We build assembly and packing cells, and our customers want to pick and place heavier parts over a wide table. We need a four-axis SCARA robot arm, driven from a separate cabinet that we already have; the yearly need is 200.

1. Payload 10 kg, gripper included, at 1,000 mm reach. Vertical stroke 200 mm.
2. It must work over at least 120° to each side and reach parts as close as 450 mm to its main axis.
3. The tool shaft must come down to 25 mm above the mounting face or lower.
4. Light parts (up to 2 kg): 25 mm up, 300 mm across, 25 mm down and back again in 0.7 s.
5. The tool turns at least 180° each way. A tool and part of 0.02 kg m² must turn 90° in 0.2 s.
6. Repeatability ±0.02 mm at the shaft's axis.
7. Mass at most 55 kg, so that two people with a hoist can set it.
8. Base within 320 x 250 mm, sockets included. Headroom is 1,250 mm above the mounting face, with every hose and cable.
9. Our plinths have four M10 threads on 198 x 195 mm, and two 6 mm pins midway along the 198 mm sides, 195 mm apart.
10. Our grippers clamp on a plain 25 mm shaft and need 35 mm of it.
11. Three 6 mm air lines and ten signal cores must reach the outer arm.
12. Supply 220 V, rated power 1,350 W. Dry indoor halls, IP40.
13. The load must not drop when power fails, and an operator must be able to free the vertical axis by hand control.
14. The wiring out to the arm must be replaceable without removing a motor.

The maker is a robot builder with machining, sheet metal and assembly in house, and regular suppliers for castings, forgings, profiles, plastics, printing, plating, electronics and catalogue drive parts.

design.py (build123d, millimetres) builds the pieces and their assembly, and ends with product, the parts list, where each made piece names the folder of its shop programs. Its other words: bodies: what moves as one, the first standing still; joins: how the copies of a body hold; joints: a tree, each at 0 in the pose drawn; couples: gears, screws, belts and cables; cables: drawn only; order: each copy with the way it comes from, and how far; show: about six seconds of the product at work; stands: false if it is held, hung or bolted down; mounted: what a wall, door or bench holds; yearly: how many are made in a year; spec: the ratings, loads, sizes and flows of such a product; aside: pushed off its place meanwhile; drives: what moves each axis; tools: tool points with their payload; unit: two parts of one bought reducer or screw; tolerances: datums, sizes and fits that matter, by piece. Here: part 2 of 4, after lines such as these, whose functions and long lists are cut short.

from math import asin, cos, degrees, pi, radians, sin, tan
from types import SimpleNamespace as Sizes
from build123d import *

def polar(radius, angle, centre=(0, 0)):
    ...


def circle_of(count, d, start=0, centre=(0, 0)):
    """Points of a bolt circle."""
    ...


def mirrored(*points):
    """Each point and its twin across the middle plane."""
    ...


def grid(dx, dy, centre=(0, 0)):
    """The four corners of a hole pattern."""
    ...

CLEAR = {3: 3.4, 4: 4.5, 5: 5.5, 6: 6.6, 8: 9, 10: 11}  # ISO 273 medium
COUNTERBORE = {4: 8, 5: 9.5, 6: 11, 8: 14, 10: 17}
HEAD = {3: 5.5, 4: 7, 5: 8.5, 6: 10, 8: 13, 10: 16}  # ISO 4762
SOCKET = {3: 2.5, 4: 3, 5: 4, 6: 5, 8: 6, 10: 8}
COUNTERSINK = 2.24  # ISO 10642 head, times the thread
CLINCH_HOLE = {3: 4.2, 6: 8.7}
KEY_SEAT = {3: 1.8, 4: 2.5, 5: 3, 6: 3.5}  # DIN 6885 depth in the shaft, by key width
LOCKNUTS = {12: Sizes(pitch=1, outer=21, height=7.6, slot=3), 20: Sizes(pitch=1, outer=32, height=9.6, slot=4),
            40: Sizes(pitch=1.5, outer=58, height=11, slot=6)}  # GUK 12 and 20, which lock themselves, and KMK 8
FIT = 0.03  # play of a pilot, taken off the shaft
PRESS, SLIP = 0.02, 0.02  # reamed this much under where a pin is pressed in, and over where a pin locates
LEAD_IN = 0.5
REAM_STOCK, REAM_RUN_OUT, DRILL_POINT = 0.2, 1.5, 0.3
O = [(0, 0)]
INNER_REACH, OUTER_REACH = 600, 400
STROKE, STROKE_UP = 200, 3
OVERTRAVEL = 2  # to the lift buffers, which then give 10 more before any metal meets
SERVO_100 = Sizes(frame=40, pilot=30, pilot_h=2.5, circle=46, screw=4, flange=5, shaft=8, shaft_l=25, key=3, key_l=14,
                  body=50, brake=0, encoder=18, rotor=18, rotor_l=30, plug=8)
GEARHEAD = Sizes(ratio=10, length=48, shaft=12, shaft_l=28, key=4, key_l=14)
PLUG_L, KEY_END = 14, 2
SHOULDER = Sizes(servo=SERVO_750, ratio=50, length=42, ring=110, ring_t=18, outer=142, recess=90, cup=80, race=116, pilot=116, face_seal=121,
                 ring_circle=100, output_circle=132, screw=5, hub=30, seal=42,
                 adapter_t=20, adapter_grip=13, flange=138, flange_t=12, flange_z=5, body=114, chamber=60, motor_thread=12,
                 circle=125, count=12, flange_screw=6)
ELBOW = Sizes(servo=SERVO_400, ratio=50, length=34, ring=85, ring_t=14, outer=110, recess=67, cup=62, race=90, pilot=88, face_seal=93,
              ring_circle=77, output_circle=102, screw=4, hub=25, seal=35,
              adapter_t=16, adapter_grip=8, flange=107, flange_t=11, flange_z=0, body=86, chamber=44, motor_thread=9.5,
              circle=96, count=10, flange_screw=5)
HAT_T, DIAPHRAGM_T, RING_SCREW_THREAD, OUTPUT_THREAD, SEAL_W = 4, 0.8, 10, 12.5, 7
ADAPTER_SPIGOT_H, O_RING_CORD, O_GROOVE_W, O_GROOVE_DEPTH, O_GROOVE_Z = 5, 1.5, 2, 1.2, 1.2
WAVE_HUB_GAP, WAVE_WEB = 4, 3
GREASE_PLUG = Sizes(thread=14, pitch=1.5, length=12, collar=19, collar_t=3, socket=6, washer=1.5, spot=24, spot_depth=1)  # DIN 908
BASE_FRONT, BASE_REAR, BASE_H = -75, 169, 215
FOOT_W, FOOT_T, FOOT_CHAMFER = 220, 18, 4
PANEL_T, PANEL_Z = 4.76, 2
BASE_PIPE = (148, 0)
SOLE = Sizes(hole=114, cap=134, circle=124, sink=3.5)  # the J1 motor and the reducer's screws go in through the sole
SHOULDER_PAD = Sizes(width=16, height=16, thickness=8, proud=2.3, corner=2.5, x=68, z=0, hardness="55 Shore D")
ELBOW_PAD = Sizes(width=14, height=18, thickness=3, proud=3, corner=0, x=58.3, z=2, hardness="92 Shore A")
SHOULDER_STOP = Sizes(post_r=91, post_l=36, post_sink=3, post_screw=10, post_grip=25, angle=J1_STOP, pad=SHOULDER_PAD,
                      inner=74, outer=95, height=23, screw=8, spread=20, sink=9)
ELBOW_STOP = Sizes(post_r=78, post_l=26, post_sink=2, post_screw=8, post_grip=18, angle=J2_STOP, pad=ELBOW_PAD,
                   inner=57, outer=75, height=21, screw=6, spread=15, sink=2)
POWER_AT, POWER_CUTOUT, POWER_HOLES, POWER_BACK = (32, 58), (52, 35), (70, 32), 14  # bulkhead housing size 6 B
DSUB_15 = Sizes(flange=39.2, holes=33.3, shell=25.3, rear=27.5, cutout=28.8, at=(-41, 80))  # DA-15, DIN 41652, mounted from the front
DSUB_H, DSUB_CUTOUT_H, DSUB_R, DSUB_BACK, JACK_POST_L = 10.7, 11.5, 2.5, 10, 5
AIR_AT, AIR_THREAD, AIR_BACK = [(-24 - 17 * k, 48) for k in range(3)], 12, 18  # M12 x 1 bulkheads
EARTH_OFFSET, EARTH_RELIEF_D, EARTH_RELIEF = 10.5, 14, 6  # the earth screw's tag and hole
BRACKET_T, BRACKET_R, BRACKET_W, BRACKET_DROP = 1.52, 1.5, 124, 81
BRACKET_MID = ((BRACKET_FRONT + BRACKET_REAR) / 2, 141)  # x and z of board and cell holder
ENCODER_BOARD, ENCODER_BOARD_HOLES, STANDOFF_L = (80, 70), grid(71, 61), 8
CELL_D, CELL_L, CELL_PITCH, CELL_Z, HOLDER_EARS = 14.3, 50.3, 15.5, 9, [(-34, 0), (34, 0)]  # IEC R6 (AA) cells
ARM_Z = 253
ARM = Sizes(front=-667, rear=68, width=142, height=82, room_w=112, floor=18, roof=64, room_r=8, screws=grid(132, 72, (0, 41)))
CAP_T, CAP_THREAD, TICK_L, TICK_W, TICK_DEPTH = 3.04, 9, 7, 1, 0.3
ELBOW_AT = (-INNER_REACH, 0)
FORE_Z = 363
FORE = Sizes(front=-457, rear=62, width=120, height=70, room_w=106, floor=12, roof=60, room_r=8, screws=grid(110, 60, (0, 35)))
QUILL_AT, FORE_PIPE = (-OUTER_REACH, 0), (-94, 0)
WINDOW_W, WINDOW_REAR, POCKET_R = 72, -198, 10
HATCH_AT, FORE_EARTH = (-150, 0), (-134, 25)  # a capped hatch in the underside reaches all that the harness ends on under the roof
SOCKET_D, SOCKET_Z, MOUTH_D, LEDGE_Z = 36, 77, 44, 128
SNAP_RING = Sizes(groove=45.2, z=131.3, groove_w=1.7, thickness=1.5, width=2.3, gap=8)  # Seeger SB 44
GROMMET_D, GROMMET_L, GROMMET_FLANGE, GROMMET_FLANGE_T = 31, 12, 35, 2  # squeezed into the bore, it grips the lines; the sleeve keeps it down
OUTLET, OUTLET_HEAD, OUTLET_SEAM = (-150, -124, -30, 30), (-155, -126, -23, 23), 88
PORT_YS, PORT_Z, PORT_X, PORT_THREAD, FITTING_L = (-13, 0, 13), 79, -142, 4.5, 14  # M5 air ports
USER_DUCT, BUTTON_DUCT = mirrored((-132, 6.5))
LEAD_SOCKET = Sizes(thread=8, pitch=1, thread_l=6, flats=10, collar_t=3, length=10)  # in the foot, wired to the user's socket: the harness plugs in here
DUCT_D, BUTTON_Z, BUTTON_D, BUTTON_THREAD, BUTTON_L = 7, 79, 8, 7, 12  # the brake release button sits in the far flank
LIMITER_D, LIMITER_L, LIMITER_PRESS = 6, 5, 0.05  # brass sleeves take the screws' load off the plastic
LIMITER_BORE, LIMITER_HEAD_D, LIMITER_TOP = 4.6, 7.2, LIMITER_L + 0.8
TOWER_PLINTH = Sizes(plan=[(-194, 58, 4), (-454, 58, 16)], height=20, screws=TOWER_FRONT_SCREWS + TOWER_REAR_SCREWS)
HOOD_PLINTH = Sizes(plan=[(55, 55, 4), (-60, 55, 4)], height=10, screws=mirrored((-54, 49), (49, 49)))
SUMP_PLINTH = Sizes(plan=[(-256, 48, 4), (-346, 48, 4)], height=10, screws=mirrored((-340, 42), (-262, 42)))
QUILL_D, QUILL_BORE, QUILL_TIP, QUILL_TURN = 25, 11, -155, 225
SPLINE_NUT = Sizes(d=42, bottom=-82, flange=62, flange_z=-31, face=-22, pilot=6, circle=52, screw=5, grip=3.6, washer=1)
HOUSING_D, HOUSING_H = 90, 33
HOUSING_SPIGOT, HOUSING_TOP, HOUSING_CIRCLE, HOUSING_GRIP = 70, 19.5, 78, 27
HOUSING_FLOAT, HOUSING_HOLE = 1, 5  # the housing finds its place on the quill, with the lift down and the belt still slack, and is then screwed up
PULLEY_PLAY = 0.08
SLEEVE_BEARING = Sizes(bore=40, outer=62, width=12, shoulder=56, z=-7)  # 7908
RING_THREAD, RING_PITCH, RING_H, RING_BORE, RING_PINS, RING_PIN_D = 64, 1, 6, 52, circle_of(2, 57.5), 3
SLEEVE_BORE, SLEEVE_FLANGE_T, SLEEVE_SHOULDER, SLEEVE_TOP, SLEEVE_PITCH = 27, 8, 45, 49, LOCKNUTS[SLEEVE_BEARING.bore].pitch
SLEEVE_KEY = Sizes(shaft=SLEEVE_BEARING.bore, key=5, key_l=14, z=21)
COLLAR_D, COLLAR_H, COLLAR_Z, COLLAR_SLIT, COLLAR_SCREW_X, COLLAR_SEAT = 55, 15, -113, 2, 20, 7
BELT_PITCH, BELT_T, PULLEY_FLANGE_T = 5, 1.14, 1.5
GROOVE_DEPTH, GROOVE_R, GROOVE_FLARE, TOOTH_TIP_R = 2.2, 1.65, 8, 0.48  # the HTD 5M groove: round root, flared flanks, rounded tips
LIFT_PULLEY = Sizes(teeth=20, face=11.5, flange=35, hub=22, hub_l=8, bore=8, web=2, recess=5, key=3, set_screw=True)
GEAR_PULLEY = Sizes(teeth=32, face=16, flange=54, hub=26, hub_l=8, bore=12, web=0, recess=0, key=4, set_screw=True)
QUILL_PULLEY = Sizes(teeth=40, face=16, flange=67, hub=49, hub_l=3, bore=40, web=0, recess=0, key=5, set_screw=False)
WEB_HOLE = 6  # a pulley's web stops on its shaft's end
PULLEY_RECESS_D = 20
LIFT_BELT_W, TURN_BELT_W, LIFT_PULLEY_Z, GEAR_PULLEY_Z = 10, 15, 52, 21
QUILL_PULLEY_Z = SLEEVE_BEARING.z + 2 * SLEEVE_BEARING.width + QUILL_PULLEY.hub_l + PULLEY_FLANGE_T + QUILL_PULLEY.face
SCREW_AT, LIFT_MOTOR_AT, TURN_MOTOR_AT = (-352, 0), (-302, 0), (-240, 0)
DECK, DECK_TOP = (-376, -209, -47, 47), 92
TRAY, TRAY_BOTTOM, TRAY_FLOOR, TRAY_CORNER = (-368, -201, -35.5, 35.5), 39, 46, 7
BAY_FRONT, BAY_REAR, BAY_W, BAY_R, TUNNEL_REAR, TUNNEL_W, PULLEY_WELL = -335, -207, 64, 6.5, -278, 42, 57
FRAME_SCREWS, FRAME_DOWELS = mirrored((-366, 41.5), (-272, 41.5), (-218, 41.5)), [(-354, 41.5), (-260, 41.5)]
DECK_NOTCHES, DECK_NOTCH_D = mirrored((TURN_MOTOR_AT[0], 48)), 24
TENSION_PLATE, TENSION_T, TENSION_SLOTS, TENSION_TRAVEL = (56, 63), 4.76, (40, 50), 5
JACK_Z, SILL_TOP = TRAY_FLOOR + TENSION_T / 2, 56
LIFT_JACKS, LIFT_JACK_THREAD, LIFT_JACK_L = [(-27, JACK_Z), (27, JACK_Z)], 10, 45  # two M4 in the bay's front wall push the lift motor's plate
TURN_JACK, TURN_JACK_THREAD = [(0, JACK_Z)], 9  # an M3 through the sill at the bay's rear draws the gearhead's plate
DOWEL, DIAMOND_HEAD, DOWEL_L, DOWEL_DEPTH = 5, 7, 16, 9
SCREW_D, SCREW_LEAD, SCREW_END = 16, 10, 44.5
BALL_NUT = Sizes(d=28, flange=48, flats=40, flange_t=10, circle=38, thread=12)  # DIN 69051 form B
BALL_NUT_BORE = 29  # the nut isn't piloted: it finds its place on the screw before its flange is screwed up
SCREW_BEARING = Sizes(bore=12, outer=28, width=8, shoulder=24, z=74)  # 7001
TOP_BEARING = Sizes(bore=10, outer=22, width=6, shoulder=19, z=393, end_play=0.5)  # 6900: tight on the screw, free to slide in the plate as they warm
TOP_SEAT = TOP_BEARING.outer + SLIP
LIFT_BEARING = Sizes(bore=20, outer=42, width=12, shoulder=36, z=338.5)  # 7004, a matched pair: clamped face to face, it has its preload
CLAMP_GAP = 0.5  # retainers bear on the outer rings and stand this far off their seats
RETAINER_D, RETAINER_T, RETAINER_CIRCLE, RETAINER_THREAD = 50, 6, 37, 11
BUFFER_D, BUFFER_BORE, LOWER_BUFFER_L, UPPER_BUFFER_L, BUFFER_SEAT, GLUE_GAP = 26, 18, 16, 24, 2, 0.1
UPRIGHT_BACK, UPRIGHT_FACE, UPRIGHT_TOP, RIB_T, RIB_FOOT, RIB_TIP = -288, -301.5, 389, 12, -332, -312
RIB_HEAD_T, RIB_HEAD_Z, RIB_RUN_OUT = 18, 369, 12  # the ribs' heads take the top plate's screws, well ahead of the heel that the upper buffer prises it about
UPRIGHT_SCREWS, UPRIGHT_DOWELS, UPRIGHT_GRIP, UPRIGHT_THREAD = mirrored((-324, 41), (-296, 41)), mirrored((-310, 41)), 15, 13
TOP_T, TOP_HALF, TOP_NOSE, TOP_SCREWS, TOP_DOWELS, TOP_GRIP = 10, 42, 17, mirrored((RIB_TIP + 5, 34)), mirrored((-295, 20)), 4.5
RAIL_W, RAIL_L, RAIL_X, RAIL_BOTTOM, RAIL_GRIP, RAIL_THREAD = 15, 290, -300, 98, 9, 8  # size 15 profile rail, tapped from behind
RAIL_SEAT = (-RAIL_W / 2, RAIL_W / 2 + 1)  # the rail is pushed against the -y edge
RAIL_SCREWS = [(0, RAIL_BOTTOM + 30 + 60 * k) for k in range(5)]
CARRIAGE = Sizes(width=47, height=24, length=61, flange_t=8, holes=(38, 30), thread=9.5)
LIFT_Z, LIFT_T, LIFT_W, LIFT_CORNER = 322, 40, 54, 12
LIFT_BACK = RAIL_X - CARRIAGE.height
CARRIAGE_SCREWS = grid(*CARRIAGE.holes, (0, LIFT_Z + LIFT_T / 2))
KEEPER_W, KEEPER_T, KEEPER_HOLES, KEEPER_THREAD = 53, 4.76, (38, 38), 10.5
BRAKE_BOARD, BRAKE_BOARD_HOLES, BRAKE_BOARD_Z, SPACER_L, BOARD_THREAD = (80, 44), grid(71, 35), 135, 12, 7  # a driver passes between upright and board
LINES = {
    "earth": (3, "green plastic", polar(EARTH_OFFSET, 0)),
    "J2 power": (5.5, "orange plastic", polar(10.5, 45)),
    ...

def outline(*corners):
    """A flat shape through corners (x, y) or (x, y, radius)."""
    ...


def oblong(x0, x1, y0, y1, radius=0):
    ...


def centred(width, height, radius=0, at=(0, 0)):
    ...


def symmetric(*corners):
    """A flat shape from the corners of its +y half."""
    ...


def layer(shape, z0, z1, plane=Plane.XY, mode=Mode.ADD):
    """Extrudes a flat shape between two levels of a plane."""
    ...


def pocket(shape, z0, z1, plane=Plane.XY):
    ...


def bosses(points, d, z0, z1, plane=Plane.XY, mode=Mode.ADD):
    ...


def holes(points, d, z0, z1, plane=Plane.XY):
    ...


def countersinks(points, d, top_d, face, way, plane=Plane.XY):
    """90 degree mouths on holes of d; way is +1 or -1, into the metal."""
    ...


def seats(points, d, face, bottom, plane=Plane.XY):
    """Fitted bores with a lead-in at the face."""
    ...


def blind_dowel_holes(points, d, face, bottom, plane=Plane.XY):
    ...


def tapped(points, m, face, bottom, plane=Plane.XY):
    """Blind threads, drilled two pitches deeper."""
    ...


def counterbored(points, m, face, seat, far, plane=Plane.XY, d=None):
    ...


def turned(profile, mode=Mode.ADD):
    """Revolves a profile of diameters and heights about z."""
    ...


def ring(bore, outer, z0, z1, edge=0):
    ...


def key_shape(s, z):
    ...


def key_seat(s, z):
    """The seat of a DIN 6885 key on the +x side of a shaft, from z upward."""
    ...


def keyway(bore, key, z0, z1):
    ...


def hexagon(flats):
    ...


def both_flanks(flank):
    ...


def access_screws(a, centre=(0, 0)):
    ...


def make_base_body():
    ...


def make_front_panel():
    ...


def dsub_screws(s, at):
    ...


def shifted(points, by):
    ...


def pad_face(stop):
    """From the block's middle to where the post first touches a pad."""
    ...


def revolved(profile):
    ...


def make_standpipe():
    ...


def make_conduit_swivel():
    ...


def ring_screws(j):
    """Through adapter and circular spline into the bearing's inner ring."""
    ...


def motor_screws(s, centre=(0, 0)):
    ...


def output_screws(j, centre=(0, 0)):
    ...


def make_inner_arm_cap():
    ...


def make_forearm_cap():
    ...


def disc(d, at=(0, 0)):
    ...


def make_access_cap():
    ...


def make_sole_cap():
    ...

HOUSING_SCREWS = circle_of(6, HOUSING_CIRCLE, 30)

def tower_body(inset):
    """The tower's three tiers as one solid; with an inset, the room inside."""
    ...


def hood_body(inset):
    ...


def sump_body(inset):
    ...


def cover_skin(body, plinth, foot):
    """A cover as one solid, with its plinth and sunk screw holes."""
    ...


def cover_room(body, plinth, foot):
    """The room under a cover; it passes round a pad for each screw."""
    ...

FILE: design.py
def cover(body, plinth, foot):
    with BuildPart() as part:
        add(cover_skin(body, plinth, foot))
        add(cover_room(body, plinth, foot), mode=Mode.SUBTRACT)
    return part.part


def make_tower_cover():
    return cover(tower_body, TOWER_PLINTH, FORE.height)


def make_elbow_cover():
    return cover(hood_body, HOOD_PLINTH, 0)


def make_lower_cover():
    return cover(sump_body, SUMP_PLINTH, 0)


# ================================================================ Quill and belts
RING_Z = SLEEVE_BEARING.z - RING_H
RING_MOUTH = RING_Z - 1
RING_RELIEF = Sizes(d=RING_THREAD + 0.4, z0=SLEEVE_BEARING.z - 1.5, z1=SLEEVE_BEARING.z + 1)
SLEEVE_BEARING_TOP = SLEEVE_BEARING.z + 2 * SLEEVE_BEARING.width
HOUSING_PROFILE = [(RING_THREAD + 1, -HOUSING_H, LEAD_IN), (HOUSING_D, -HOUSING_H, LEAD_IN), (HOUSING_D, 0, 2), (HOUSING_SPIGOT - HOUSING_FLOAT, 0),
                   (HOUSING_SPIGOT - HOUSING_FLOAT, HOUSING_TOP, 1), (SLEEVE_BEARING.shoulder, HOUSING_TOP), (SLEEVE_BEARING.shoulder, SLEEVE_BEARING_TOP),
                   (SLEEVE_BEARING.outer, SLEEVE_BEARING_TOP), (SLEEVE_BEARING.outer, RING_RELIEF.z1), (RING_RELIEF.d, RING_RELIEF.z1),
                   (RING_RELIEF.d, RING_RELIEF.z0), (RING_THREAD, RING_RELIEF.z0), (RING_THREAD, RING_MOUTH), (RING_THREAD + 1, RING_MOUTH - 0.5)]


def make_quill_housing():
    with BuildPart() as part:
        turned(HOUSING_PROFILE)
        holes(HOUSING_SCREWS, COUNTERBORE[4], -HOUSING_H, -HOUSING_GRIP)
        holes(HOUSING_SCREWS, HOUSING_HOLE, -HOUSING_GRIP, 0)
        pocket(Rot(0, 0, QUILL_TURN) * oblong(0, HOUSING_D, -TICK_W / 2, TICK_W / 2), -HOUSING_H, TICK_DEPTH - HOUSING_H)  # at zero it faces the collar's slit
    return part.part


RING_PROFILE = [(RING_BORE, 0, 0.3), (RING_THREAD, 0, 0.7), (RING_THREAD, RING_H - 1.2, 0.3), (SLEEVE_BEARING.outer - 0.5, RING_H - 1.2),
                (SLEEVE_BEARING.outer - 0.5, RING_H), (SLEEVE_BEARING.shoulder, RING_H), (SLEEVE_BEARING.shoulder, RING_H - 1), (RING_BORE, RING_H - 1)]


def make_bearing_ring_nut():
    with BuildPart() as part:
        turned(RING_PROFILE)
        holes(RING_PINS, RING_PIN_D, 0, RING_PIN_D)  # for a pin spanner
        with Locations(Plane.XY.offset(RING_PIN_D)), Locations(*RING_PINS):
            Cone(RING_PIN_D / 2, 0, DRILL_POINT * RING_PIN_D, align=(Align.CENTER, Align.CENTER, Align.MIN), mode=Mode.SUBTRACT)
    return part.part


SLEEVE_RELIEF = Sizes(d=SLEEVE_BEARING.bore - 2.4, z0=QUILL_PULLEY_Z - 1, z1=QUILL_PULLEY_Z + 2)
SLEEVE_FLANGE_Z = SPLINE_NUT.face + SLEEVE_FLANGE_T
PULLEY_SEAT = [(SLEEVE_BEARING.bore - PULLEY_PLAY, SLEEVE_RELIEF.z0 + 1), (SLEEVE_BEARING.bore - PULLEY_PLAY, SLEEVE_BEARING_TOP),
               (SLEEVE_BEARING.bore, SLEEVE_BEARING_TOP - 0.5)]
SLEEVE_PROFILE = [(SPLINE_NUT.d, SPLINE_NUT.face, LEAD_IN), (SPLINE_NUT.flange, SPLINE_NUT.face, LEAD_IN), (SPLINE_NUT.flange, SLEEVE_FLANGE_Z, LEAD_IN),
                  (SLEEVE_SHOULDER, SLEEVE_FLANGE_Z), (SLEEVE_SHOULDER, SLEEVE_BEARING.z), (SLEEVE_BEARING.bore, SLEEVE_BEARING.z),
                  *PULLEY_SEAT[::-1], (SLEEVE_BEARING.bore, SLEEVE_RELIEF.z1 - 1), (SLEEVE_BEARING.bore, SLEEVE_TOP, 1.2), (SLEEVE_BORE, SLEEVE_TOP, LEAD_IN),
                  (SLEEVE_BORE, SPLINE_NUT.face + SPLINE_NUT.pilot + 0.5), (SPLINE_NUT.d, SPLINE_NUT.face + SPLINE_NUT.pilot + 0.5)]
SPLINE_SCREWS = circle_of(4, SPLINE_NUT.circle, 45)


def make_spline_sleeve():
    with BuildPart() as part:
        turned(SLEEVE_PROFILE)
        turned(ring(SLEEVE_RELIEF.d, SLEEVE_SHOULDER, SLEEVE_RELIEF.z0, SLEEVE_RELIEF.z1), Mode.SUBTRACT)
        key_seat(SLEEVE_KEY, SLEEVE_KEY.z)
        holes(SPLINE_SCREWS, SPLINE_NUT.screw, SPLINE_NUT.face, SLEEVE_FLANGE_Z)
    return part.part


COLLAR_PROFILE = ring(QUILL_D, COLLAR_D, 0, COLLAR_H, 0.8)


def make_stop_collar():
    screw = [(COLLAR_SCREW_X, COLLAR_H / 2)]
    with BuildPart() as part:
        turned(COLLAR_PROFILE)
        pocket(oblong(0, COLLAR_D, -COLLAR_SLIT / 2, COLLAR_SLIT / 2), 0, COLLAR_H)
        counterbored(screw, 5, COLLAR_D / 2, COLLAR_SEAT, 0, Plane.XZ)
        holes(screw, 5, 0, -COLLAR_D / 2, Plane.XZ)
    return part.part


def tip_d(p):
    return p.teeth * BELT_PITCH / pi - BELT_T


def pulley_profile(p):
    """Teeth from z = 0, then one flange and the hub; the two pulleys of a belt face opposite ways."""
    flange_top, top = p.face + PULLEY_FLANGE_T, p.face + PULLEY_FLANGE_T + p.hub_l
    far_end = [(WEB_HOLE, top), (WEB_HOLE, top - p.web), (p.bore, top - p.web)] if p.web else [(p.bore, top, 0.3)]
    mouth = [(p.bore, p.recess, 0.3), (PULLEY_RECESS_D, p.recess), (PULLEY_RECESS_D, 0, 0.3)] if p.recess else [(p.bore, 0, 0.3)]
    return [*mouth, (tip_d(p), 0, LEAD_IN), (tip_d(p), p.face), (p.flange, p.face), (p.flange, flange_top, 0.3),
            (p.hub, flange_top), (p.hub, top, 0.3), *far_end]


def set_screw_z(p):
    return p.face + PULLEY_FLANGE_T + (p.hub_l - p.web) / 2


def tooth_plan(p):
    """The toothed outline, with a groove on the +x axis."""
    tip = tip_d(p) / 2
    apex = tip - GROOVE_DEPTH + GROOVE_R - GROOVE_R / sin(radians(GROOVE_FLARE))
    mouth = (tip + 1 - apex) * tan(radians(GROOVE_FLARE))
    groove = outline((apex, 0, GROOVE_R), (tip + 1, -mouth), (tip + 1, mouth))
    with BuildSketch() as plan:
        Circle(tip)
        with PolarLocations(0, p.teeth):
            add(groove, mode=Mode.SUBTRACT)
        fillet(plan.vertices().filter_by(lambda corner: Vector(corner).length > tip - 0.01), TOOTH_TIP_R)
    return plan.sketch


def pulley(p):
    with BuildPart() as part:
        turned(pulley_profile(p))
        pocket(disc(p.flange + 2) - tooth_plan(p), 0, p.face)
        keyway(p.bore, p.key, 0, p.face + PULLEY_FLANGE_T + p.hub_l)
        if p.set_screw:
            holes([(0, set_screw_z(p))], 4, 0, -p.hub / 2, Plane.YZ)
    return part.part


def make_lift_pulley():
    return pulley(LIFT_PULLEY)


def make_gearhead_pulley():
    return pulley(GEAR_PULLEY)


def make_quill_pulley():
    return pulley(QUILL_PULLEY)


# ================================================================ Drive frame and lift
def bay_plan():
    return oblong(BAY_FRONT, BAY_REAR, -BAY_W / 2, BAY_W / 2, BAY_R)


def deck_plan():
    return symmetric((DECK[1], DECK[3]), (DECK[0], DECK[3], 3))


def tray_plan():
    return symmetric((TRAY[1], TRAY[3], TRAY_CORNER), (TRAY[0], TRAY[3], 1))


def sill_step():
    """Behind the deck the tray stands only as high as the sill."""
    return oblong(DECK[1], DECK[1] + 26, DECK[2] - 10, DECK[3] + 10, BAY_R)


def tunnel_plan():
    return oblong(DECK[0] - 20, TUNNEL_REAR, -TUNNEL_W / 2, TUNNEL_W / 2, BAY_R)


TENSION_SCREWS = grid(*TENSION_SLOTS, LIFT_MOTOR_AT) + grid(*TENSION_SLOTS, TURN_MOTOR_AT)
RETAINER_SCREWS = circle_of(4, RETAINER_CIRCLE, 45)


def pin_holes(points):
    """Place and size of the holes that slip over a round pin and its diamond partner."""
    return zip(points, (DOWEL + SLIP, DIAMOND_HEAD + SLIP))


def make_drive_frame():
    foot = FORE.height
    with BuildPart() as part:
        layer(deck_plan(), foot, DECK_TOP)
        layer(tray_plan(), TRAY_BOTTOM, foot)
        pocket(sill_step(), SILL_TOP, DECK_TOP)
        pocket(bay_plan(), TRAY_FLOOR, DECK_TOP)
        pocket(tunnel_plan(), TRAY_BOTTOM, foot)
        holes([TURN_MOTOR_AT], PULLEY_WELL, TRAY_BOTTOM, TRAY_FLOOR)
        holes(DECK_NOTCHES, DECK_NOTCH_D, foot, DECK_TOP)
        seats([SCREW_AT], SCREW_BEARING.outer, DECK_TOP, SCREW_BEARING.z)
        holes([SCREW_AT], SCREW_BEARING.shoulder, foot, SCREW_BEARING.z)
        tapped(shifted(RETAINER_SCREWS, SCREW_AT), 4, DECK_TOP, DECK_TOP - RETAINER_THREAD)
        holes(TENSION_SCREWS, 4, TRAY_BOTTOM, TRAY_FLOOR)
        holes(LIFT_JACKS, CLEAR[4], TRAY[0], BAY_FRONT - LIFT_JACK_THREAD, Plane.YZ)
        holes(LIFT_JACKS, 4, TRAY[0], BAY_FRONT + BAY_R, Plane.YZ)
        holes(TURN_JACK, CLEAR[3], BAY_REAR, TRAY[1], Plane.YZ)
        holes(FRAME_SCREWS, CLEAR[5], foot, DECK_TOP)
        counterbored(UPRIGHT_SCREWS, 5, foot, DECK_TOP - UPRIGHT_GRIP, DECK_TOP)
        for points, face, way in ((UPRIGHT_DOWELS, DECK_TOP, -1), (FRAME_DOWELS, foot, 1)):
            for point, d in pin_holes(points):
                blind_dowel_holes([point], d, face, face + way * DOWEL_DEPTH)
    return part.part


def tension_slots():
    return [centred(CLEAR[4] + TENSION_TRAVEL, CLEAR[4], CLEAR[4] / 2 - 0.01, at) for at in grid(*TENSION_SLOTS)]


def tension_plate(hole):
    layer(centred(*TENSION_PLATE, 2), 0, TENSION_T)
    seats(O, SERVO_100.pilot, TENSION_T, 0)
    holes(motor_screws(SERVO_100), hole, 0, TENSION_T)
    for slot in tension_slots():
        pocket(slot, 0, TENSION_T)


def make_lift_tension_plate():
    with BuildPart() as part:
        tension_plate(4)
    return part.part


def make_turn_tension_plate():
    edge = TENSION_PLATE[0] / 2
    with BuildPart() as part:
        tension_plate(CLEAR[4])
        tapped([(0, TENSION_T / 2)], 3, edge, edge - TURN_JACK_THREAD, Plane.YZ)
    return part.part


LOWER_BUFFER_Z = LIFT_Z - BALL_NUT.flange_t - (STROKE - STROKE_UP) - OVERTRAVEL - LOWER_BUFFER_L
UPPER_BUFFER_Z = UPRIGHT_TOP + BUFFER_SEAT - UPPER_BUFFER_L
RETAINER_Z = DECK_TOP + CLAMP_GAP
RETAINER_NOSE = SCREW_BEARING.z + 2 * SCREW_BEARING.width
RETAINER_TOP = RETAINER_Z + RETAINER_T
RETAINER_PROFILE = [(SCREW_BEARING.shoulder, RETAINER_NOSE), (SCREW_BEARING.outer - FIT, RETAINER_NOSE, 0.4), (SCREW_BEARING.outer - FIT, RETAINER_Z),
                    (RETAINER_D, RETAINER_Z, LEAD_IN), (RETAINER_D, RETAINER_TOP, LEAD_IN), (BUFFER_D, RETAINER_TOP, LEAD_IN), (BUFFER_D, LOWER_BUFFER_Z),
                    (SCREW_D + 2, LOWER_BUFFER_Z), (SCREW_D + 2, RETAINER_Z), (SCREW_BEARING.shoulder, RETAINER_Z)]


def make_screw_bearing_retainer():
    with BuildPart() as part:
        turned(RETAINER_PROFILE)
        holes(RETAINER_SCREWS, CLEAR[4], RETAINER_Z, RETAINER_TOP)
        countersinks(RETAINER_SCREWS, CLEAR[4], COUNTERSINK * 4, RETAINER_TOP, -1)
    return part.part


UPRIGHT_HALF = DECK[3]
BRAKE_BOARD_SCREWS = shifted(BRAKE_BOARD_HOLES, (0, BRAKE_BOARD_Z))


def upright_channel(overrun=0, corner=0):
    """The room between the ribs, in (y, z)."""
    half, throat = UPRIGHT_HALF - RIB_T, UPRIGHT_HALF - RIB_HEAD_T
    return both_flanks([(half, DECK_TOP - overrun, corner), (half, RIB_HEAD_Z - RIB_RUN_OUT, POCKET_R), (throat, RIB_HEAD_Z), (throat, UPRIGHT_TOP + overrun, corner)])


def make_upright():
    side = outline((RIB_FOOT, DECK_TOP), (UPRIGHT_BACK, DECK_TOP), (UPRIGHT_BACK, UPRIGHT_TOP), (RIB_TIP, UPRIGHT_TOP))
    with BuildPart() as part:
        layer(side, -UPRIGHT_HALF, UPRIGHT_HALF, Plane.XZ)
        pocket(upright_channel(), RIB_FOOT, UPRIGHT_FACE, Plane.YZ)
        pocket(oblong(RIB_FOOT, RAIL_X, *RAIL_SEAT), DECK_TOP, UPRIGHT_TOP)
        counterbored(RAIL_SCREWS, 5, UPRIGHT_BACK, RAIL_X + RAIL_GRIP, RAIL_X, Plane.YZ)
        tapped(BRAKE_BOARD_SCREWS, 3, UPRIGHT_BACK, UPRIGHT_BACK - BOARD_THREAD, Plane.YZ)
        tapped(UPRIGHT_SCREWS, 5, DECK_TOP, DECK_TOP + UPRIGHT_THREAD)
        blind_dowel_holes(UPRIGHT_DOWELS, DOWEL - PRESS, DECK_TOP, DECK_TOP + DOWEL_DEPTH)
        tapped(TOP_SCREWS, 5, UPRIGHT_TOP, UPRIGHT_TOP - UPRIGHT_THREAD)
        blind_dowel_holes(TOP_DOWELS, DOWEL - PRESS, UPRIGHT_TOP, UPRIGHT_TOP - DOWEL_DEPTH)
    return part.part


def top_plate_plan():
    return symmetric((UPRIGHT_BACK, TOP_HALF, 2), (RIB_TIP, TOP_HALF, 2), (RIB_TIP - 12, TOP_NOSE + 5, POCKET_R), (SCREW_AT[0] - TOP_NOSE, TOP_NOSE, 12))


def make_top_plate():
    top = UPRIGHT_TOP + TOP_T
    with BuildPart() as part:
        layer(top_plate_plan(), UPRIGHT_TOP, top)
        seats([SCREW_AT], TOP_SEAT, top, TOP_BEARING.z - TOP_BEARING.end_play)
        holes([SCREW_AT], TOP_BEARING.shoulder, UPRIGHT_TOP, top)
        seats([SCREW_AT], BUFFER_D, UPRIGHT_TOP, UPRIGHT_TOP + BUFFER_SEAT)
        counterbored(TOP_SCREWS, 5, top, UPRIGHT_TOP + TOP_GRIP, UPRIGHT_TOP)
        for point, d in pin_holes(TOP_DOWELS):
            seats([point], d, UPRIGHT_TOP, top)
    return part.part


def lift_plate_plan():
    return symmetric((LIFT_BACK, LIFT_W / 2, 1), (QUILL_AT[0] - LIFT_W / 2, LIFT_W / 2, LIFT_CORNER))


BALL_NUT_SCREWS = circle_of(4, BALL_NUT.circle, 45)


def make_lift_plate():
    top = LIFT_Z + LIFT_T
    with BuildPart() as part:
        layer(lift_plate_plan(), LIFT_Z, top)
        seats([QUILL_AT], LIFT_BEARING.outer, top, LIFT_BEARING.z)
        holes([QUILL_AT], LIFT_BEARING.shoulder, LIFT_Z, top)
        seats([SCREW_AT], BALL_NUT_BORE, LIFT_Z, top)
        tapped(grid(*KEEPER_HOLES, QUILL_AT), 4, top, top - KEEPER_THREAD)
        tapped(shifted(BALL_NUT_SCREWS, SCREW_AT), 5, LIFT_Z, LIFT_Z + BALL_NUT.thread)
        tapped(CARRIAGE_SCREWS, 4, LIFT_BACK, LIFT_BACK - CARRIAGE.thread, Plane.YZ)
    return part.part


def keeper_plan():
    return centred(KEEPER_W, KEEPER_W, (KEEPER_W - KEEPER_HOLES[0]) / 2)


def make_quill_bearing_retainer():
    with BuildPart() as part:
        layer(keeper_plan(), 0, KEEPER_T)
        holes(O, LIFT_BEARING.shoulder, 0, KEEPER_T)
        holes(grid(*KEEPER_HOLES), CLEAR[4], 0, KEEPER_T)
    return part.part


# ================================================================ Bought units
def servo_section(s):
    """The square body, relieved at its corners for the flange screws and their driver."""
    half, notch = s.frame / 2, polar(s.circle / 2, 45)[0] - HEAD[s.screw] / 2 - 0.6
    return outline(*[(x * cos(a) - y * sin(a), x * sin(a) + y * cos(a), r) for a in (0, pi / 2, pi, 3 * pi / 2)
                     for x, y, r in ((half, notch, 0), (notch, notch, 3), (notch, half, 0))])


def plug_places(s):
    """Each plug's y, and the z of its end toward the shaft; all sit on the +x flank."""
    gap = s.plug + 0.5
    if s.brake:
        return {"power": (0, PLUG_L - s.body), "brake": (-gap, PLUG_L - s.body), "encoder": (gap, -s.body - 2)}
    return {"power": (-gap / 2, PLUG_L - s.body), "encoder": (gap / 2, -s.body - 2)}


def servo_plug(s, name):
    y, z = plug_places(s)[name]
    layer(centred(s.plug, PLUG_L, 1.5, (y, z - PLUG_L / 2)), s.frame / 2 - 2, s.frame / 2 + s.plug + 1, Plane.YZ)


def rotor_span(s):
    return -s.flange - 5 - s.rotor_l, -s.flange - 5


def brake_span(s):
    return 5 - s.body, 5 - s.body + s.brake - 4


def make_servo_stator(s):
    low, high = rotor_span(s)
    with BuildPart() as part:
        layer(centred(s.frame, s.frame, s.frame / 9), -s.flange, 0)
        layer(servo_section(s), -s.body, -s.flange)
        turned(ring(0, s.pilot - FIT, -1, s.pilot_h, 0.4))
        holes(motor_screws(s), CLEAR[s.screw], -s.flange, 0)
        holes(O, s.shaft + 0.06, -s.body, s.pilot_h)
        holes(O, s.rotor + 1, low - 0.1, high + 0.1)
        servo_plug(s, "power")
        if s.brake:
            servo_plug(s, "brake")
            holes(O, s.frame * 0.8, *brake_span(s))
    return part.part


def make_servo_rotor(s):
    with BuildPart() as part:
        turned(ring(0, s.shaft, -s.body - s.encoder / 2, s.shaft_l, LEAD_IN))
        bosses(O, s.rotor, *rotor_span(s))
        bosses(O, s.frame / 2, -s.body - s.encoder / 2, -s.body - s.encoder / 2 + 1)
        key_seat(s, s.shaft_l - KEY_END - s.key_l)
        if s.frame > SERVO_100.frame:
            holes(O, s.screw, s.shaft_l - 16, s.shaft_l)
    return part.part


def make_servo_encoder(s):
    with BuildPart() as part:
        layer(servo_section(s), -s.body - s.encoder, -s.body)
        holes(O, s.frame / 2 + 4, -s.body - s.encoder + 5, -s.body)
        servo_plug(s, "encoder")
    return part.part

def make_servo_brake(s):
    return revolved(ring(s.shaft + 1, s.frame * 0.8, *brake_span(s)))


def hat_z(j):
    return j.length - HAT_T


def shaft_end(j):
    return j.servo.shaft_l - j.adapter_t


def make_circular_spline(j):
    recess_z = ADAPTER_SPIGOT_H + 0.2
    with BuildPart() as part:
        turned([(j.recess, 0, LEAD_IN), (j.ring, 0, LEAD_IN), (j.ring, j.ring_t), (j.cup + 0.2, j.ring_t), (j.cup + 0.2, recess_z), (j.recess, recess_z)])
        holes(ring_screws(j), CLEAR[j.screw], 0, j.ring_t)
    return part.part


def race_vee(j, d):
    z = (j.ring_t + hat_z(j)) / 2 + 1
    return [(d, z - 3), (d - 6, z), (d, z + 3)]


def make_crossed_roller_ring(j):
    """The bearing's inner ring, which the circular spline is screwed to."""
    foot, top = j.ring_t, hat_z(j) - 1
    with BuildPart() as part:
        turned([(j.cup + 4, foot), (j.ring, foot), (j.ring, foot + 3), (j.race, foot + 3), *race_vee(j, j.race), (j.race, top), (j.cup + 4, top)])
        holes(ring_screws(j), j.screw, foot, foot + RING_SCREW_THREAD)
    return part.part


def make_output_seal(j):
    return revolved(ring(j.ring, j.race + 0.08, j.ring_t + 0.2, j.ring_t + 2.7))


def make_reducer_output(j):
    """The bearing's outer ring; its rollers are drawn as one ridge."""
    bore = j.race + 0.08
    with BuildPart() as part:
        turned([(bore, hat_z(j)), (j.outer, hat_z(j), 0.3), (j.outer, j.ring_t, LEAD_IN), (bore, j.ring_t), *race_vee(j, bore)])
        holes(output_screws(j), CLEAR[j.screw], j.ring_t, hat_z(j))
    return part.part


def make_flexspline(j):
    rim, brim, bore = ADAPTER_SPIGOT_H + 1, hat_z(j) + DIAPHRAGM_T, j.cup - 2 * DIAPHRAGM_T
    with BuildPart() as part:
        turned([(bore, rim), (j.cup, rim), (j.cup, hat_z(j)), (j.outer, hat_z(j), 0.3), (j.outer, j.length, LEAD_IN),
                (j.pilot, j.length, LEAD_IN), (j.pilot, brim), (bore, brim)])
        turned(ring(j.face_seal - O_GROOVE_W, j.face_seal + O_GROOVE_W, j.length - O_GROOVE_DEPTH, j.length), Mode.SUBTRACT)
        holes(output_screws(j), CLEAR[j.screw], hat_z(j), j.length)
    return part.part


def make_wave_generator(j):
    """Its hub is long enough for the lip seal to run on."""
    s, end, foot = j.servo, shaft_end(j), WAVE_HUB_GAP - j.adapter_t
    with BuildPart() as part:
        with BuildSketch(Plane.XY.offset(ADAPTER_SPIGOT_H + 1)):
            Ellipse(j.cup / 2 - 0.9, j.cup / 2 - 1.7)
        extrude(amount=j.ring_t - ADAPTER_SPIGOT_H - 1)
        turned(ring(0, j.hub, foot, end + WAVE_WEB, LEAD_IN))
        holes(O, j.hub, end + WAVE_WEB, j.length)
        seats(O, s.shaft, foot, end)
        keyway(s.shaft, s.key, foot, end)
        holes(O, CLEAR[s.screw], end, end + WAVE_WEB)
    return part.part


def make_lip_seal(j):
    skin = j.seal + 0.25  # ISO 6194: a rubber-covered seal is so much over its seat
    return revolved([(j.hub, 0), (skin, 0, 0.3), (skin, SEAL_W, 0.3), (j.seal - 3, SEAL_W), (j.seal - 3, 1.5),
                     (j.hub + 2.5, 1.5), (j.hub + 2.5, SEAL_W - 1), (j.hub, SEAL_W - 1)])


def o_ring_bore(j):
    return round(j.recess - 2 * O_GROOVE_DEPTH - 0.1, 1)


def face_ring_bore(j):
    return j.face_seal - O_RING_CORD


def make_o_ring(bore):
    with BuildPart() as part:
        Torus((bore + O_RING_CORD) / 2, O_RING_CORD / 2)
    return part.part


def make_grease_plug():
    g = GREASE_PLUG
    with BuildPart() as part:
        turned([(0, -g.length), (g.thread, -g.length, 1), (g.thread, 0), (g.collar, 0), (g.collar, g.collar_t, LEAD_IN), (0, g.collar_t)])
        pocket(hexagon(g.socket), g.collar_t - 7, g.collar_t)
    return part.part


def make_stop_pad(pad):
    """The post meets its face at y = 0."""
    half = pad.width / 2
    with BuildPart() as part:
        layer(outline((-half, 0), (-half, -pad.thickness, pad.corner), (half, -pad.thickness, pad.corner), (half, 0)), 0, pad.height)
    return part.part


def make_gearhead_case():
    s, low = SERVO_100, -GEARHEAD.length
    with BuildPart() as part:
        layer(centred(s.frame, s.frame, 3), low, 0)
        turned(ring(0, s.pilot - FIT, -1, s.pilot_h, 0.4))
        turned([(0, low), (s.pilot, low), (s.pilot, low + 3), (14, low + 3), (14, low + 3.9), (18.06, low + 3.9), (18.06, -19.1), (28.06, -19.1),
                (28.06, -5.9), (GEARHEAD.shaft + 0.06, -5.9), (GEARHEAD.shaft + 0.06, s.pilot_h), (0, s.pilot_h)], Mode.SUBTRACT)
        holes(motor_screws(s), 4, -10, 0)
        holes(motor_screws(s), 4, low, low + 10)
    return part.part


def make_gearhead_input():
    s, low = SERVO_100, 4 - GEARHEAD.length
    with BuildPart() as part:
        turned([(s.shaft, low, 0.3), (18, low), (18, -19.2), (10, -19.2), (10, -11), (0, -11), (0, -22), (s.shaft, -22)])
        keyway(s.shaft, s.key, low, -22)
    return part.part


def make_gearhead_output():
    g = GEARHEAD
    with BuildPart() as part:
        turned([(10.2, -19), (28, -19), (28, -6), (g.shaft, -6), (g.shaft, g.shaft_l, LEAD_IN), (0, g.shaft_l), (0, -10.8), (10.2, -10.8)])
        key_seat(g, g.shaft_l - KEY_END - g.key_l)
    return part.part


SCREW_LOCKNUT_Z = SCREW_BEARING.z - LOCKNUTS[SCREW_BEARING.bore].height
SCREW_KEY_Z, SCREW_THREAD_Z = SCREW_END + 3, SCREW_LOCKNUT_Z - 1.9


def make_ball_screw():
    """Ends machined for pulley, locknut and bearings; the ball track is left out."""
    end, journal, top_journal, top = LIFT_PULLEY.bore, SCREW_BEARING.bore, TOP_BEARING.bore + PRESS / 2, TOP_BEARING.z + TOP_BEARING.width
    with BuildPart() as part:
        turned([(0, SCREW_END), (end, SCREW_END, LEAD_IN), (end, SCREW_THREAD_Z), (journal, SCREW_THREAD_Z, LEAD_IN), (journal, RETAINER_NOSE),
                (SCREW_D, RETAINER_NOSE), (SCREW_D, TOP_BEARING.z), (top_journal, TOP_BEARING.z), (top_journal, top, LEAD_IN), (0, top)])
        key_seat(SERVO_100, SCREW_KEY_Z)
    return part.part


def make_ball_nut():
    n = BALL_NUT
    with BuildPart() as part:
        bosses(O, n.flange, -n.flange_t, 0)
        layer(centred(n.flats, n.flange), -n.flange_t, 0, mode=Mode.INTERSECT)
        turned(ring(0, n.d - FIT, -1, LIFT_T, LEAD_IN))
        holes(O, SCREW_D + 0.06, -n.flange_t, LIFT_T)
        holes(BALL_NUT_SCREWS, CLEAR[5], -n.flange_t, 0)
    return part.part


def spline_tracks(play):
    return mirrored((0, QUILL_D / 2 + 0.5)), 4 - play


QUILL_LOCKNUT_Z = LIFT_BEARING.z + 2 * LIFT_BEARING.width
QUILL_TOP = QUILL_LOCKNUT_Z + LOCKNUTS[LIFT_BEARING.bore].height + 1.9


def make_spline_shaft():
    top, journal = QUILL_TOP, LIFT_BEARING.bore
    with BuildPart() as part:
        turned([(QUILL_BORE, QUILL_TIP, LEAD_IN), (QUILL_D, QUILL_TIP, LEAD_IN), (QUILL_D, LIFT_BEARING.z), (journal, LIFT_BEARING.z),
                (journal, top, 0.7), (QUILL_BORE, top)])
        holes(*spline_tracks(0), COLLAR_Z + COLLAR_H + 2, LIFT_BEARING.z)
    return part.part


def make_spline_nut():
    n, top = SPLINE_NUT, SPLINE_NUT.face + SPLINE_NUT.pilot
    with BuildPart() as part:
        turned([(QUILL_D + 0.06, n.bottom), (n.d, n.bottom, LEAD_IN), (n.d, n.flange_z), (n.flange, n.flange_z, LEAD_IN), (n.flange, n.face),
                (n.d - FIT, n.face), (n.d - FIT, top, LEAD_IN), (QUILL_D + 0.06, top)])
        bosses(*spline_tracks(0.06), n.bottom + 3, top - 3)
        counterbored(SPLINE_SCREWS, n.screw, n.flange_z, n.face - n.grip, n.face)
    return part.part


def rail_section(play):
    x, y = RAIL_X, RAIL_W / 2 + play
    return symmetric((x, y), (x - 5, y), (x - 7, y - 2), (x - 9 + play, y - 2), (x - 11 + play, y), (x - RAIL_W - play, y))


def make_rail():
    with BuildPart() as part:
        layer(rail_section(0), RAIL_BOTTOM, RAIL_BOTTOM + RAIL_L)
        holes(RAIL_SCREWS, 5, RAIL_X, RAIL_X - RAIL_THREAD, Plane.YZ)
    return part.part


def make_carriage():
    c, mid = CARRIAGE, LIFT_Z + LIFT_T / 2
    with BuildPart() as part:
        layer(oblong(LIFT_BACK, RAIL_X - 4.3, -15, 15, 1), mid - c.length / 2, mid + c.length / 2)
        layer(oblong(LIFT_BACK, LIFT_BACK + c.flange_t, -c.width / 2, c.width / 2), LIFT_Z, LIFT_Z + LIFT_T)
        pocket(rail_section(0.04), mid - c.length / 2, mid + c.length / 2)
        holes(CARRIAGE_SCREWS, CLEAR[4], LIFT_BACK, LIFT_BACK + c.flange_t, Plane.YZ)
    return part.part


def land(b):
    return b.bore + 0.32 * (b.outer - b.bore)


def make_inner_ring(b):
    return revolved([(b.bore, 0, 0.3), (land(b), 0), (land(b), b.width), (b.bore, b.width, 0.3)])


def make_outer_ring(b):
    """With its balls and cage as one ring."""
    lip, balls, w = b.outer - 0.3 * (b.outer - b.bore), land(b) + 0.06, b.width
    return revolved([(lip, 0), (b.outer, 0, 0.3), (b.outer, w, 0.3), (lip, w), (lip, w - 0.5), (balls, w - 0.5), (balls, 0.5), (lip, 0.5)])


def make_locknut(thread):
    n = LOCKNUTS[thread]
    with BuildPart() as part:
        turned(ring(thread, n.outer, 0, n.height, LEAD_IN))
        with Locations((0, 0, n.height / 2)), PolarLocations(n.outer / 2, 4):
            Box(4, n.slot, n.height, mode=Mode.SUBTRACT)
    return part.part


def make_quill_plug():
    """Keeps grease and belt dust out of the quill's bore; its ribs are drawn as one swell."""
    return revolved([(0, -8), (QUILL_BORE + 0.6, -8, 1), (QUILL_BORE + 0.6, 0), (QUILL_BORE + 4, 0), (QUILL_BORE + 4, 1.5, LEAD_IN), (0, 1.5)])


def make_key(s):
    """DIN 6885 A, lying in its seat from z = 0."""
    low = s.shaft / 2 - KEY_SEAT[s.key]
    with BuildPart() as part:
        layer(key_shape(s, 0), low, low + s.key, Plane.YZ)
    return part.part


def belt_loop(x0, r0, x1, r1):
    lean = degrees(asin((r0 - r1) / (x1 - x0)))
    with BuildSketch() as loop:
        with BuildLine():
            front = CenterArc((x0, 0), r0, 90 - lean, 180 + 2 * lean)
            rear = CenterArc((x1, 0), r1, lean - 90, 180 - 2 * lean)
            Line(front @ 1, rear @ 0)
            Line(rear @ 1, front @ 0)
        make_face()
    return loop.sketch


def make_belt(front_at, front, rear_at, rear, width):
    with BuildPart() as part:
        for more, mode in ((BELT_T, Mode.ADD), (0.02, Mode.SUBTRACT)):
            layer(belt_loop(front_at[0], tip_d(front) / 2 + more, rear_at[0], tip_d(rear) / 2 + more), -width / 2, width / 2, mode=mode)
    return part.part


def make_power_socket():
    """Bulkhead housing with its pin insert and four locking pegs: the lead from the cabinet, which is live, has the sleeves."""
    with BuildPart() as part:
        layer(centred(80, 43, 4), 0, 4)
        layer(centred(60, 43, 5), 4, 29)
        layer(centred(POWER_CUTOUT[0] - 2, POWER_CUTOUT[1] - 2, 2), -POWER_BACK, 0)
        bosses([(-18, 22), (18, 22)], 5, -24.5, 24.5, Plane.XZ)
        pocket(centred(*POWER_CUTOUT, 3), 14, 29)
        bosses([(x, y) for x in range(-21, 22, 6) for y in (-6, 0, 6)], 1.6, 14, 24)
        holes(grid(*POWER_HOLES), CLEAR[4], 0, 4)
    return part.part


def make_dsub(s):
    half = s.shell / 2
    with BuildPart() as part:
        layer(centred(s.flange, 12.5, 1), 0, 1)
        layer(outline((-half + 1.4, -4, 2), (half - 1.4, -4, 2), (half, 4, 2), (-half, 4, 2)), 1, 7)
        layer(centred(s.rear, DSUB_H, DSUB_R), -DSUB_BACK, 0)
        holes(dsub_screws(s, (0, 0)), 3.2, 0, 1)
    return part.part


def make_jack_post():
    """Holds a D-sub socket, and takes the locking screw of its plug."""
    with BuildPart() as part:
        turned(ring(0, 3, -JACK_POST_L, 1, 0.3))
        layer(hexagon(5), 0, JACK_POST_L)
        holes(O, 3, 1, JACK_POST_L)
    return part.part


def make_air_bulkhead():
    with BuildPart() as part:
        bosses(O, AIR_THREAD, -PANEL_T - 2, 0)
        bosses(O, 10.5, -AIR_BACK, 12)
        layer(hexagon(14), 0, 5)
        holes(O, 4, -AIR_BACK, 12)
        holes(O, 6, 2, 12)
        holes(O, 6, -AIR_BACK, -8)
    return part.part


def make_air_fitting():
    with BuildPart() as part:
        bosses(O, 5, -3.2, 0)
        layer(hexagon(10), 0, 8)
        bosses(O, 9.5, 8, FITTING_L)
        holes(O, 2.5, -3.2, FITTING_L)
        holes(O, 6, 4, FITTING_L)
    return part.part


def make_release_button():
    return revolved([(0, -BUTTON_L), (6, -BUTTON_L), (6, -BUTTON_THREAD), (BUTTON_D, -BUTTON_THREAD), (BUTTON_D, 0), (11, 0), (11, 0.8, 0.3), (6, 0.8), (6, 1.4), (0, 1.4)])


def make_lead_socket():
    """M8 circular connector to IEC 61076-2-104; its contacts are left out."""
    s = LEAD_SOCKET
    with BuildPart() as part:
        turned(ring(0, s.thread, -s.thread_l, s.length, 0.4))
        layer(hexagon(s.flats), 0, s.collar_t)
        holes(O, 6, s.collar_t, s.length)
    return part.part


def make_grommet():
    top = SOCKET_Z + GROMMET_FLANGE_T
    with BuildPart() as part:
        turned([(0, SOCKET_Z - GROMMET_L), (GROMMET_D, SOCKET_Z - GROMMET_L, 1), (GROMMET_D, SOCKET_Z), (GROMMET_FLANGE, SOCKET_Z), (GROMMET_FLANGE, top), (0, top)])
        for d, _, at in LINES.values():
            holes([at], d, SOCKET_Z - GROMMET_L, top)
    return part.part


def make_conduit_ring():
    """Squeezed to the standpipe's mouth it still clears the sleeve's neck; its gap lies beside the release window."""
    r = SNAP_RING
    with BuildPart() as part:
        turned(ring(r.groove - 2 * r.width, r.groove, r.z, r.z + r.thickness))
        pocket(Rot(0, 0, 30) * oblong(0, r.groove, -r.gap / 2, r.gap / 2), r.z, r.z + r.thickness)
    return part.part


TAG_H, TAG_T, WASHER_T = 10, 0.8, 0.8


def make_earth_tag():
    with BuildPart() as part:
        layer(oblong(-4, EARTH_OFFSET + 2.5, -4, 4, 2), 0, TAG_T)
        layer(centred(4.5, 8, 2, (EARTH_OFFSET, 0)), TAG_T, TAG_H)
        holes(O, 4.3, 0, TAG_T)
    return part.part


CELL_YS = [(k - 1.5) * CELL_PITCH for k in range(4)]


def make_cell_holder():
    with BuildPart() as part:
        layer(centred(76, 10, 3), 0, 2)
        layer(centred(58, 64, 2), 0, CELL_Z + 2.2)
        holes([(y, CELL_Z) for y in CELL_YS], CELL_D, -CELL_L / 2, CELL_L / 2, Plane.YZ)
        holes(HOLDER_EARS, CLEAR[3], 0, 2)
    return part.part


def make_cell():
    return revolved([(0, 0), (CELL_D, 0, 0.4), (CELL_D, CELL_L - 1.2, 0.4), (5.1, CELL_L - 1.2), (5.1, CELL_L), (0, CELL_L)])


def make_cap_screw(m, length):
    with BuildPart() as part:
        turned([(0, -length), (m, -length, min(0.12 * m, 0.6)), (m, 0), (HEAD[m], 0), (HEAD[m], m, m / 10), (0, m)])
        pocket(hexagon(SOCKET[m]), 0.45 * m, m)
    return part.part


def make_countersunk_screw(m, length):
    with BuildPart() as part:
        turned([(0, -length), (m, -length, m / 10), (m, -(COUNTERSINK - 1) * m / 2), (COUNTERSINK * m, 0), (0, 0)])
        pocket(hexagon((m + 1) / 2), -0.44 * m, 0)
    return part.part


def make_set_screw(m, length):
    with BuildPart() as part:
        turned([(0, -length), (m, -length, 0.12 * m), (m, 0), (0, 0)])
        pocket(hexagon(m / 2), -0.58 * m, 0)
    return part.part


def make_dowel(d, length):
    return revolved(ring(0, d, 0, length, d / 10))


def make_diamond_pin():
    """The head bears on two lands only, across the line to its round partner on the x axis."""
    r, neck = DIAMOND_HEAD / 2, DOWEL_L / 2
    with BuildPart() as part:
        turned([(0, 0), (DOWEL, 0, LEAD_IN), (DOWEL, neck), (DIAMOND_HEAD, neck), (DIAMOND_HEAD, DOWEL_L, LEAD_IN), (0, DOWEL_L)])
        for side in (-1, 1):
            pocket(outline((side * 3, 0), (side * 0.8, r), (side * DOWEL, r), (side * DOWEL, -r), (side * 0.8, -r)), neck, DOWEL_L)
    return part.part


def make_limiter():
    """Its knurl, which bites 0.2 into the plastic, is left out."""
    return revolved([(LIMITER_BORE, 0), (LIMITER_D, 0, 0.2), (LIMITER_D, LIMITER_L), (LIMITER_HEAD_D, LIMITER_L),
                     (LIMITER_HEAD_D, LIMITER_TOP), (LIMITER_BORE, LIMITER_TOP)])


def make_clinch_nut(m, outer, height):
    return revolved([(m, -0.9), (CLINCH_HOLE[m], -0.9), (CLINCH_HOLE[m], 0), (outer, 0), (outer, height), (m, height)])


# ================================================================ Places
def on(points, z, frame=Location()):
    """Places at points on a level of a frame, facing up."""
    return [frame * Pos(x, y, z) for x, y in points]


def under(points, z, frame=Location()):
    return [place * FLIP for place in on(points, z, frame)]


def facing_front(x, frame=Location()):
    return frame * Plane((x, 0, 0), (0, -1, 0), (-1, 0, 0)).location


def facing_rear(x, frame=Location()):
    return frame * Plane.YZ.offset(x).location


def motor_face(j, frame):
    return frame * Pos(0, 0, -j.adapter_t)


def shaft_key(s, frame):
    return frame * Pos(0, 0, s.shaft_l - KEY_END - s.key_l)


def set_screw_place(p, frame):
    return facing_front(-p.bore / 2 - 6, frame * Pos(0, 0, set_screw_z(p)))


def pair(b, frame):
    return [frame * Pos(0, 0, b.z + k * b.width) for k in range(2)]


def pad_places(stop, frame):
    """On the block's two ends."""
    return [frame * Pos(stop.pad.x, side * pad_face(stop), stop.pad.z) * Rot(0, 0, 90 - 90 * side) for side in (-1, 1)]


FLIP = Rot(0, 180, 0)
AT_ARM, AT_FORE = Pos(0, 0, ARM_Z), Pos(-INNER_REACH, 0, FORE_Z)
AT_J1, AT_J2 = Pos(0, 0, ARM_Z - SHOULDER.length), AT_ARM * Pos(*ELBOW_AT, ARM.height + ELBOW.length) * FLIP
AT_J1_MOTOR, AT_J2_MOTOR = motor_face(SHOULDER, AT_J1), motor_face(ELBOW, AT_J2)
AT_J1_SEAT, AT_J2_SEAT = AT_ARM * FLIP, AT_ARM * Pos(*ELBOW_AT, ARM.height)
AT_PLUGS = [seat * Pos(0, 0, GREASE_PLUG.spot_depth - ARM.floor) * FLIP for seat in (AT_J1_SEAT, AT_J2_SEAT)]
AT_POSTS = [AT_ARM * Pos(-SHOULDER_STOP.post_r, 0) * FLIP, AT_FORE * Pos(-ELBOW_STOP.post_r, 0) * FLIP]
AT_SOLE = Pos(0, 0, SOLE.sink) * Rot(180, 0, 0)
AT_HOUSING, AT_SCREW = AT_FORE * Pos(*QUILL_AT), AT_FORE * Pos(*SCREW_AT)
AT_QUILL = AT_HOUSING * Rot(0, 0, QUILL_TURN)
AT_SPLINE_SCREWS = under(SPLINE_SCREWS, SPLINE_NUT.face - SPLINE_NUT.grip, AT_QUILL)
AT_J3_MOTOR = AT_FORE * Pos(*LIFT_MOTOR_AT, TRAY_FLOOR) * Rot(0, 0, 90)
AT_GEARHEAD = AT_FORE * Pos(*TURN_MOTOR_AT, TRAY_FLOOR + TENSION_T) * Rot(0, 0, 90) * FLIP
AT_J4_MOTOR = AT_GEARHEAD * Pos(0, 0, -GEARHEAD.length)
AT_J3_SHAFT = AT_J3_MOTOR * Rot(0, 0, 90)  # turned so that its pulley's set screw faces the open bay
AT_MOTOR_PULLEY = AT_J3_SHAFT * Pos(0, 0, LIFT_PULLEY_Z - TRAY_FLOOR)
AT_SCREW_PULLEY = AT_SCREW * Pos(0, 0, LIFT_PULLEY_Z + LIFT_PULLEY.face) * Rot(180, 0, 0)
AT_GEAR_PULLEY = AT_FORE * Pos(*TURN_MOTOR_AT, GEAR_PULLEY_Z) * Rot(0, 0, -90)
AT_PANEL = facing_rear(BASE_REAR)
AT_PIPES = [Pos(*BASE_PIPE, BASE_H), AT_FORE * Pos(*FORE_PIPE, FORE.height)]
AT_EARTH = [Pos(*BASE_PIPE, FOOT_T) * Rot(0, 0, 180), AT_FORE * Pos(*FORE_EARTH, FORE.roof) * Rot(180, 0, 0)]
AT_BOARD_LEG = Plane((BRACKET_MID[0], BRACKET_W / 2, BRACKET_MID[1]), (1, 0, 0), (0, -1, 0)).location
AT_CELL_LEG = Plane((BRACKET_MID[0], BRACKET_T - BRACKET_W / 2, BRACKET_MID[1]), (1, 0, 0), (0, 1, 0)).location
AT_BRAKE_BOARD = facing_rear(UPRIGHT_BACK + SPACER_L, AT_FORE * Pos(0, 0, BRAKE_BOARD_Z))
AT_OUTLET_FACE = facing_front(OUTLET[0], AT_FORE)
AT_BUTTON = AT_FORE * Plane((BUTTON_DUCT[0], OUTLET[3], BUTTON_Z), (1, 0, 0), (0, 1, 0)).location
AT_ARM_ENDS = [facing_front(ARM.front, AT_ARM), facing_rear(ARM.rear, AT_ARM)]
AT_FORE_ENDS = [facing_front(FORE.front, AT_FORE), facing_rear(FORE.rear, AT_FORE)]
AT_PINS = [on(FRAME_DOWELS, FORE.height - DOWEL_L / 2, AT_FORE),
           [place * Rot(0, 0, 90) for place in under(UPRIGHT_DOWELS, DECK_TOP + DOWEL_L / 2, AT_FORE)],
           [place * Rot(0, 0, 90) for place in on(TOP_DOWELS, UPRIGHT_TOP - DOWEL_L / 2, AT_FORE)]]
AT_COVER_SCREWS = on(TOWER_PLINTH.screws + HOOD_PLINTH.screws, FORE.height, AT_FORE) + under(SUMP_PLINTH.screws, 0, AT_FORE)
AT_ACCESS = [AT_ARM * Pos(0, 0, ARM.height - CAP_T), AT_ARM * Pos(*ELBOW_AT, CAP_T) * Rot(180, 0, 0),
             AT_FORE * Pos(*HATCH_AT, CAP_T) * Rot(180, 0, 0)]
AT_LIFT_JACKS = facing_rear(LIFT_MOTOR_AT[0] - TENSION_PLATE[0] / 2 - LIFT_JACK_L, AT_FORE)

if __name__ == "__main__":
    SCREW = {(m, length): make_cap_screw(m, length) for m, lengths in {
        3: (6, 16, 20), 4: (8, 10, 12, 16, 20, 30, 35, 45), 5: (12, 16, 20, 25, 30, 35, 40), 6: (16, 20, 25, 30), 8: (25, 30), 10: (45,)}.items() for length in lengths}
    cap_screw, panel_screw, set_screw = make_countersunk_screw(3, 10), make_countersunk_screw(4, 12), make_set_screw(4, 6)
    retainer_screw = make_countersunk_screw(4, 16)
    dowel, washer, small_key = make_dowel(DOWEL, DOWEL_L), revolved(ring(4.3, 9, 0, WASHER_T)), make_key(SERVO_100)
    standpipe, grommet, earth_tag, fitting = make_standpipe(), make_grommet(), make_earth_tag(), make_air_fitting()
    inner_arm_cap, forearm_cap, access_cap, lift_pulley = make_inner_arm_cap(), make_forearm_cap(), make_access_cap(), make_lift_pulley()
    user_socket, bulkhead, cell, swivel = make_dsub(DSUB_15), make_air_bulkhead(), make_cell(), make_conduit_swivel()
    shoulder_pad, elbow_pad = make_stop_pad(SHOULDER_PAD), make_stop_pad(ELBOW_PAD)
    grease_plug, plug_washer = make_grease_plug(), revolved(ring(GREASE_PLUG.thread + 0.2, GREASE_PLUG.collar - 1, 0, GREASE_PLUG.washer))
    diamond_pin, limiter, jack_post, conduit_ring = make_diamond_pin(), make_limiter(), make_jack_post(), make_conduit_ring()
    lock_washer, spline_washer = revolved(ring(4.3, 8, 0, WASHER_T)), revolved(ring(5.3, 9, 0, SPLINE_NUT.washer))  # their teeth are left out
    bracket_nut, holder_nut = make_clinch_nut(6, 11, 4), make_clinch_nut(3, 6.3, 1.5)
    standoff, spacer = revolved(ring(3, CLINCH_HOLE[3], 0, STANDOFF_L)), revolved(ring(3.2, 6, 0, SPACER_L))
    assembly = Compound(children=[
        Location() * make_base_body(),  # Base body-1
        AT_SOLE * make_sole_cap(),  # Sole cap-1
        *[p * cap_screw for p in on(access_screws(SOLE), CAP_T, AT_SOLE)],  # Sole cap screw
        facing_front(BASE_FRONT) * make_front_panel(),  # Front panel-1
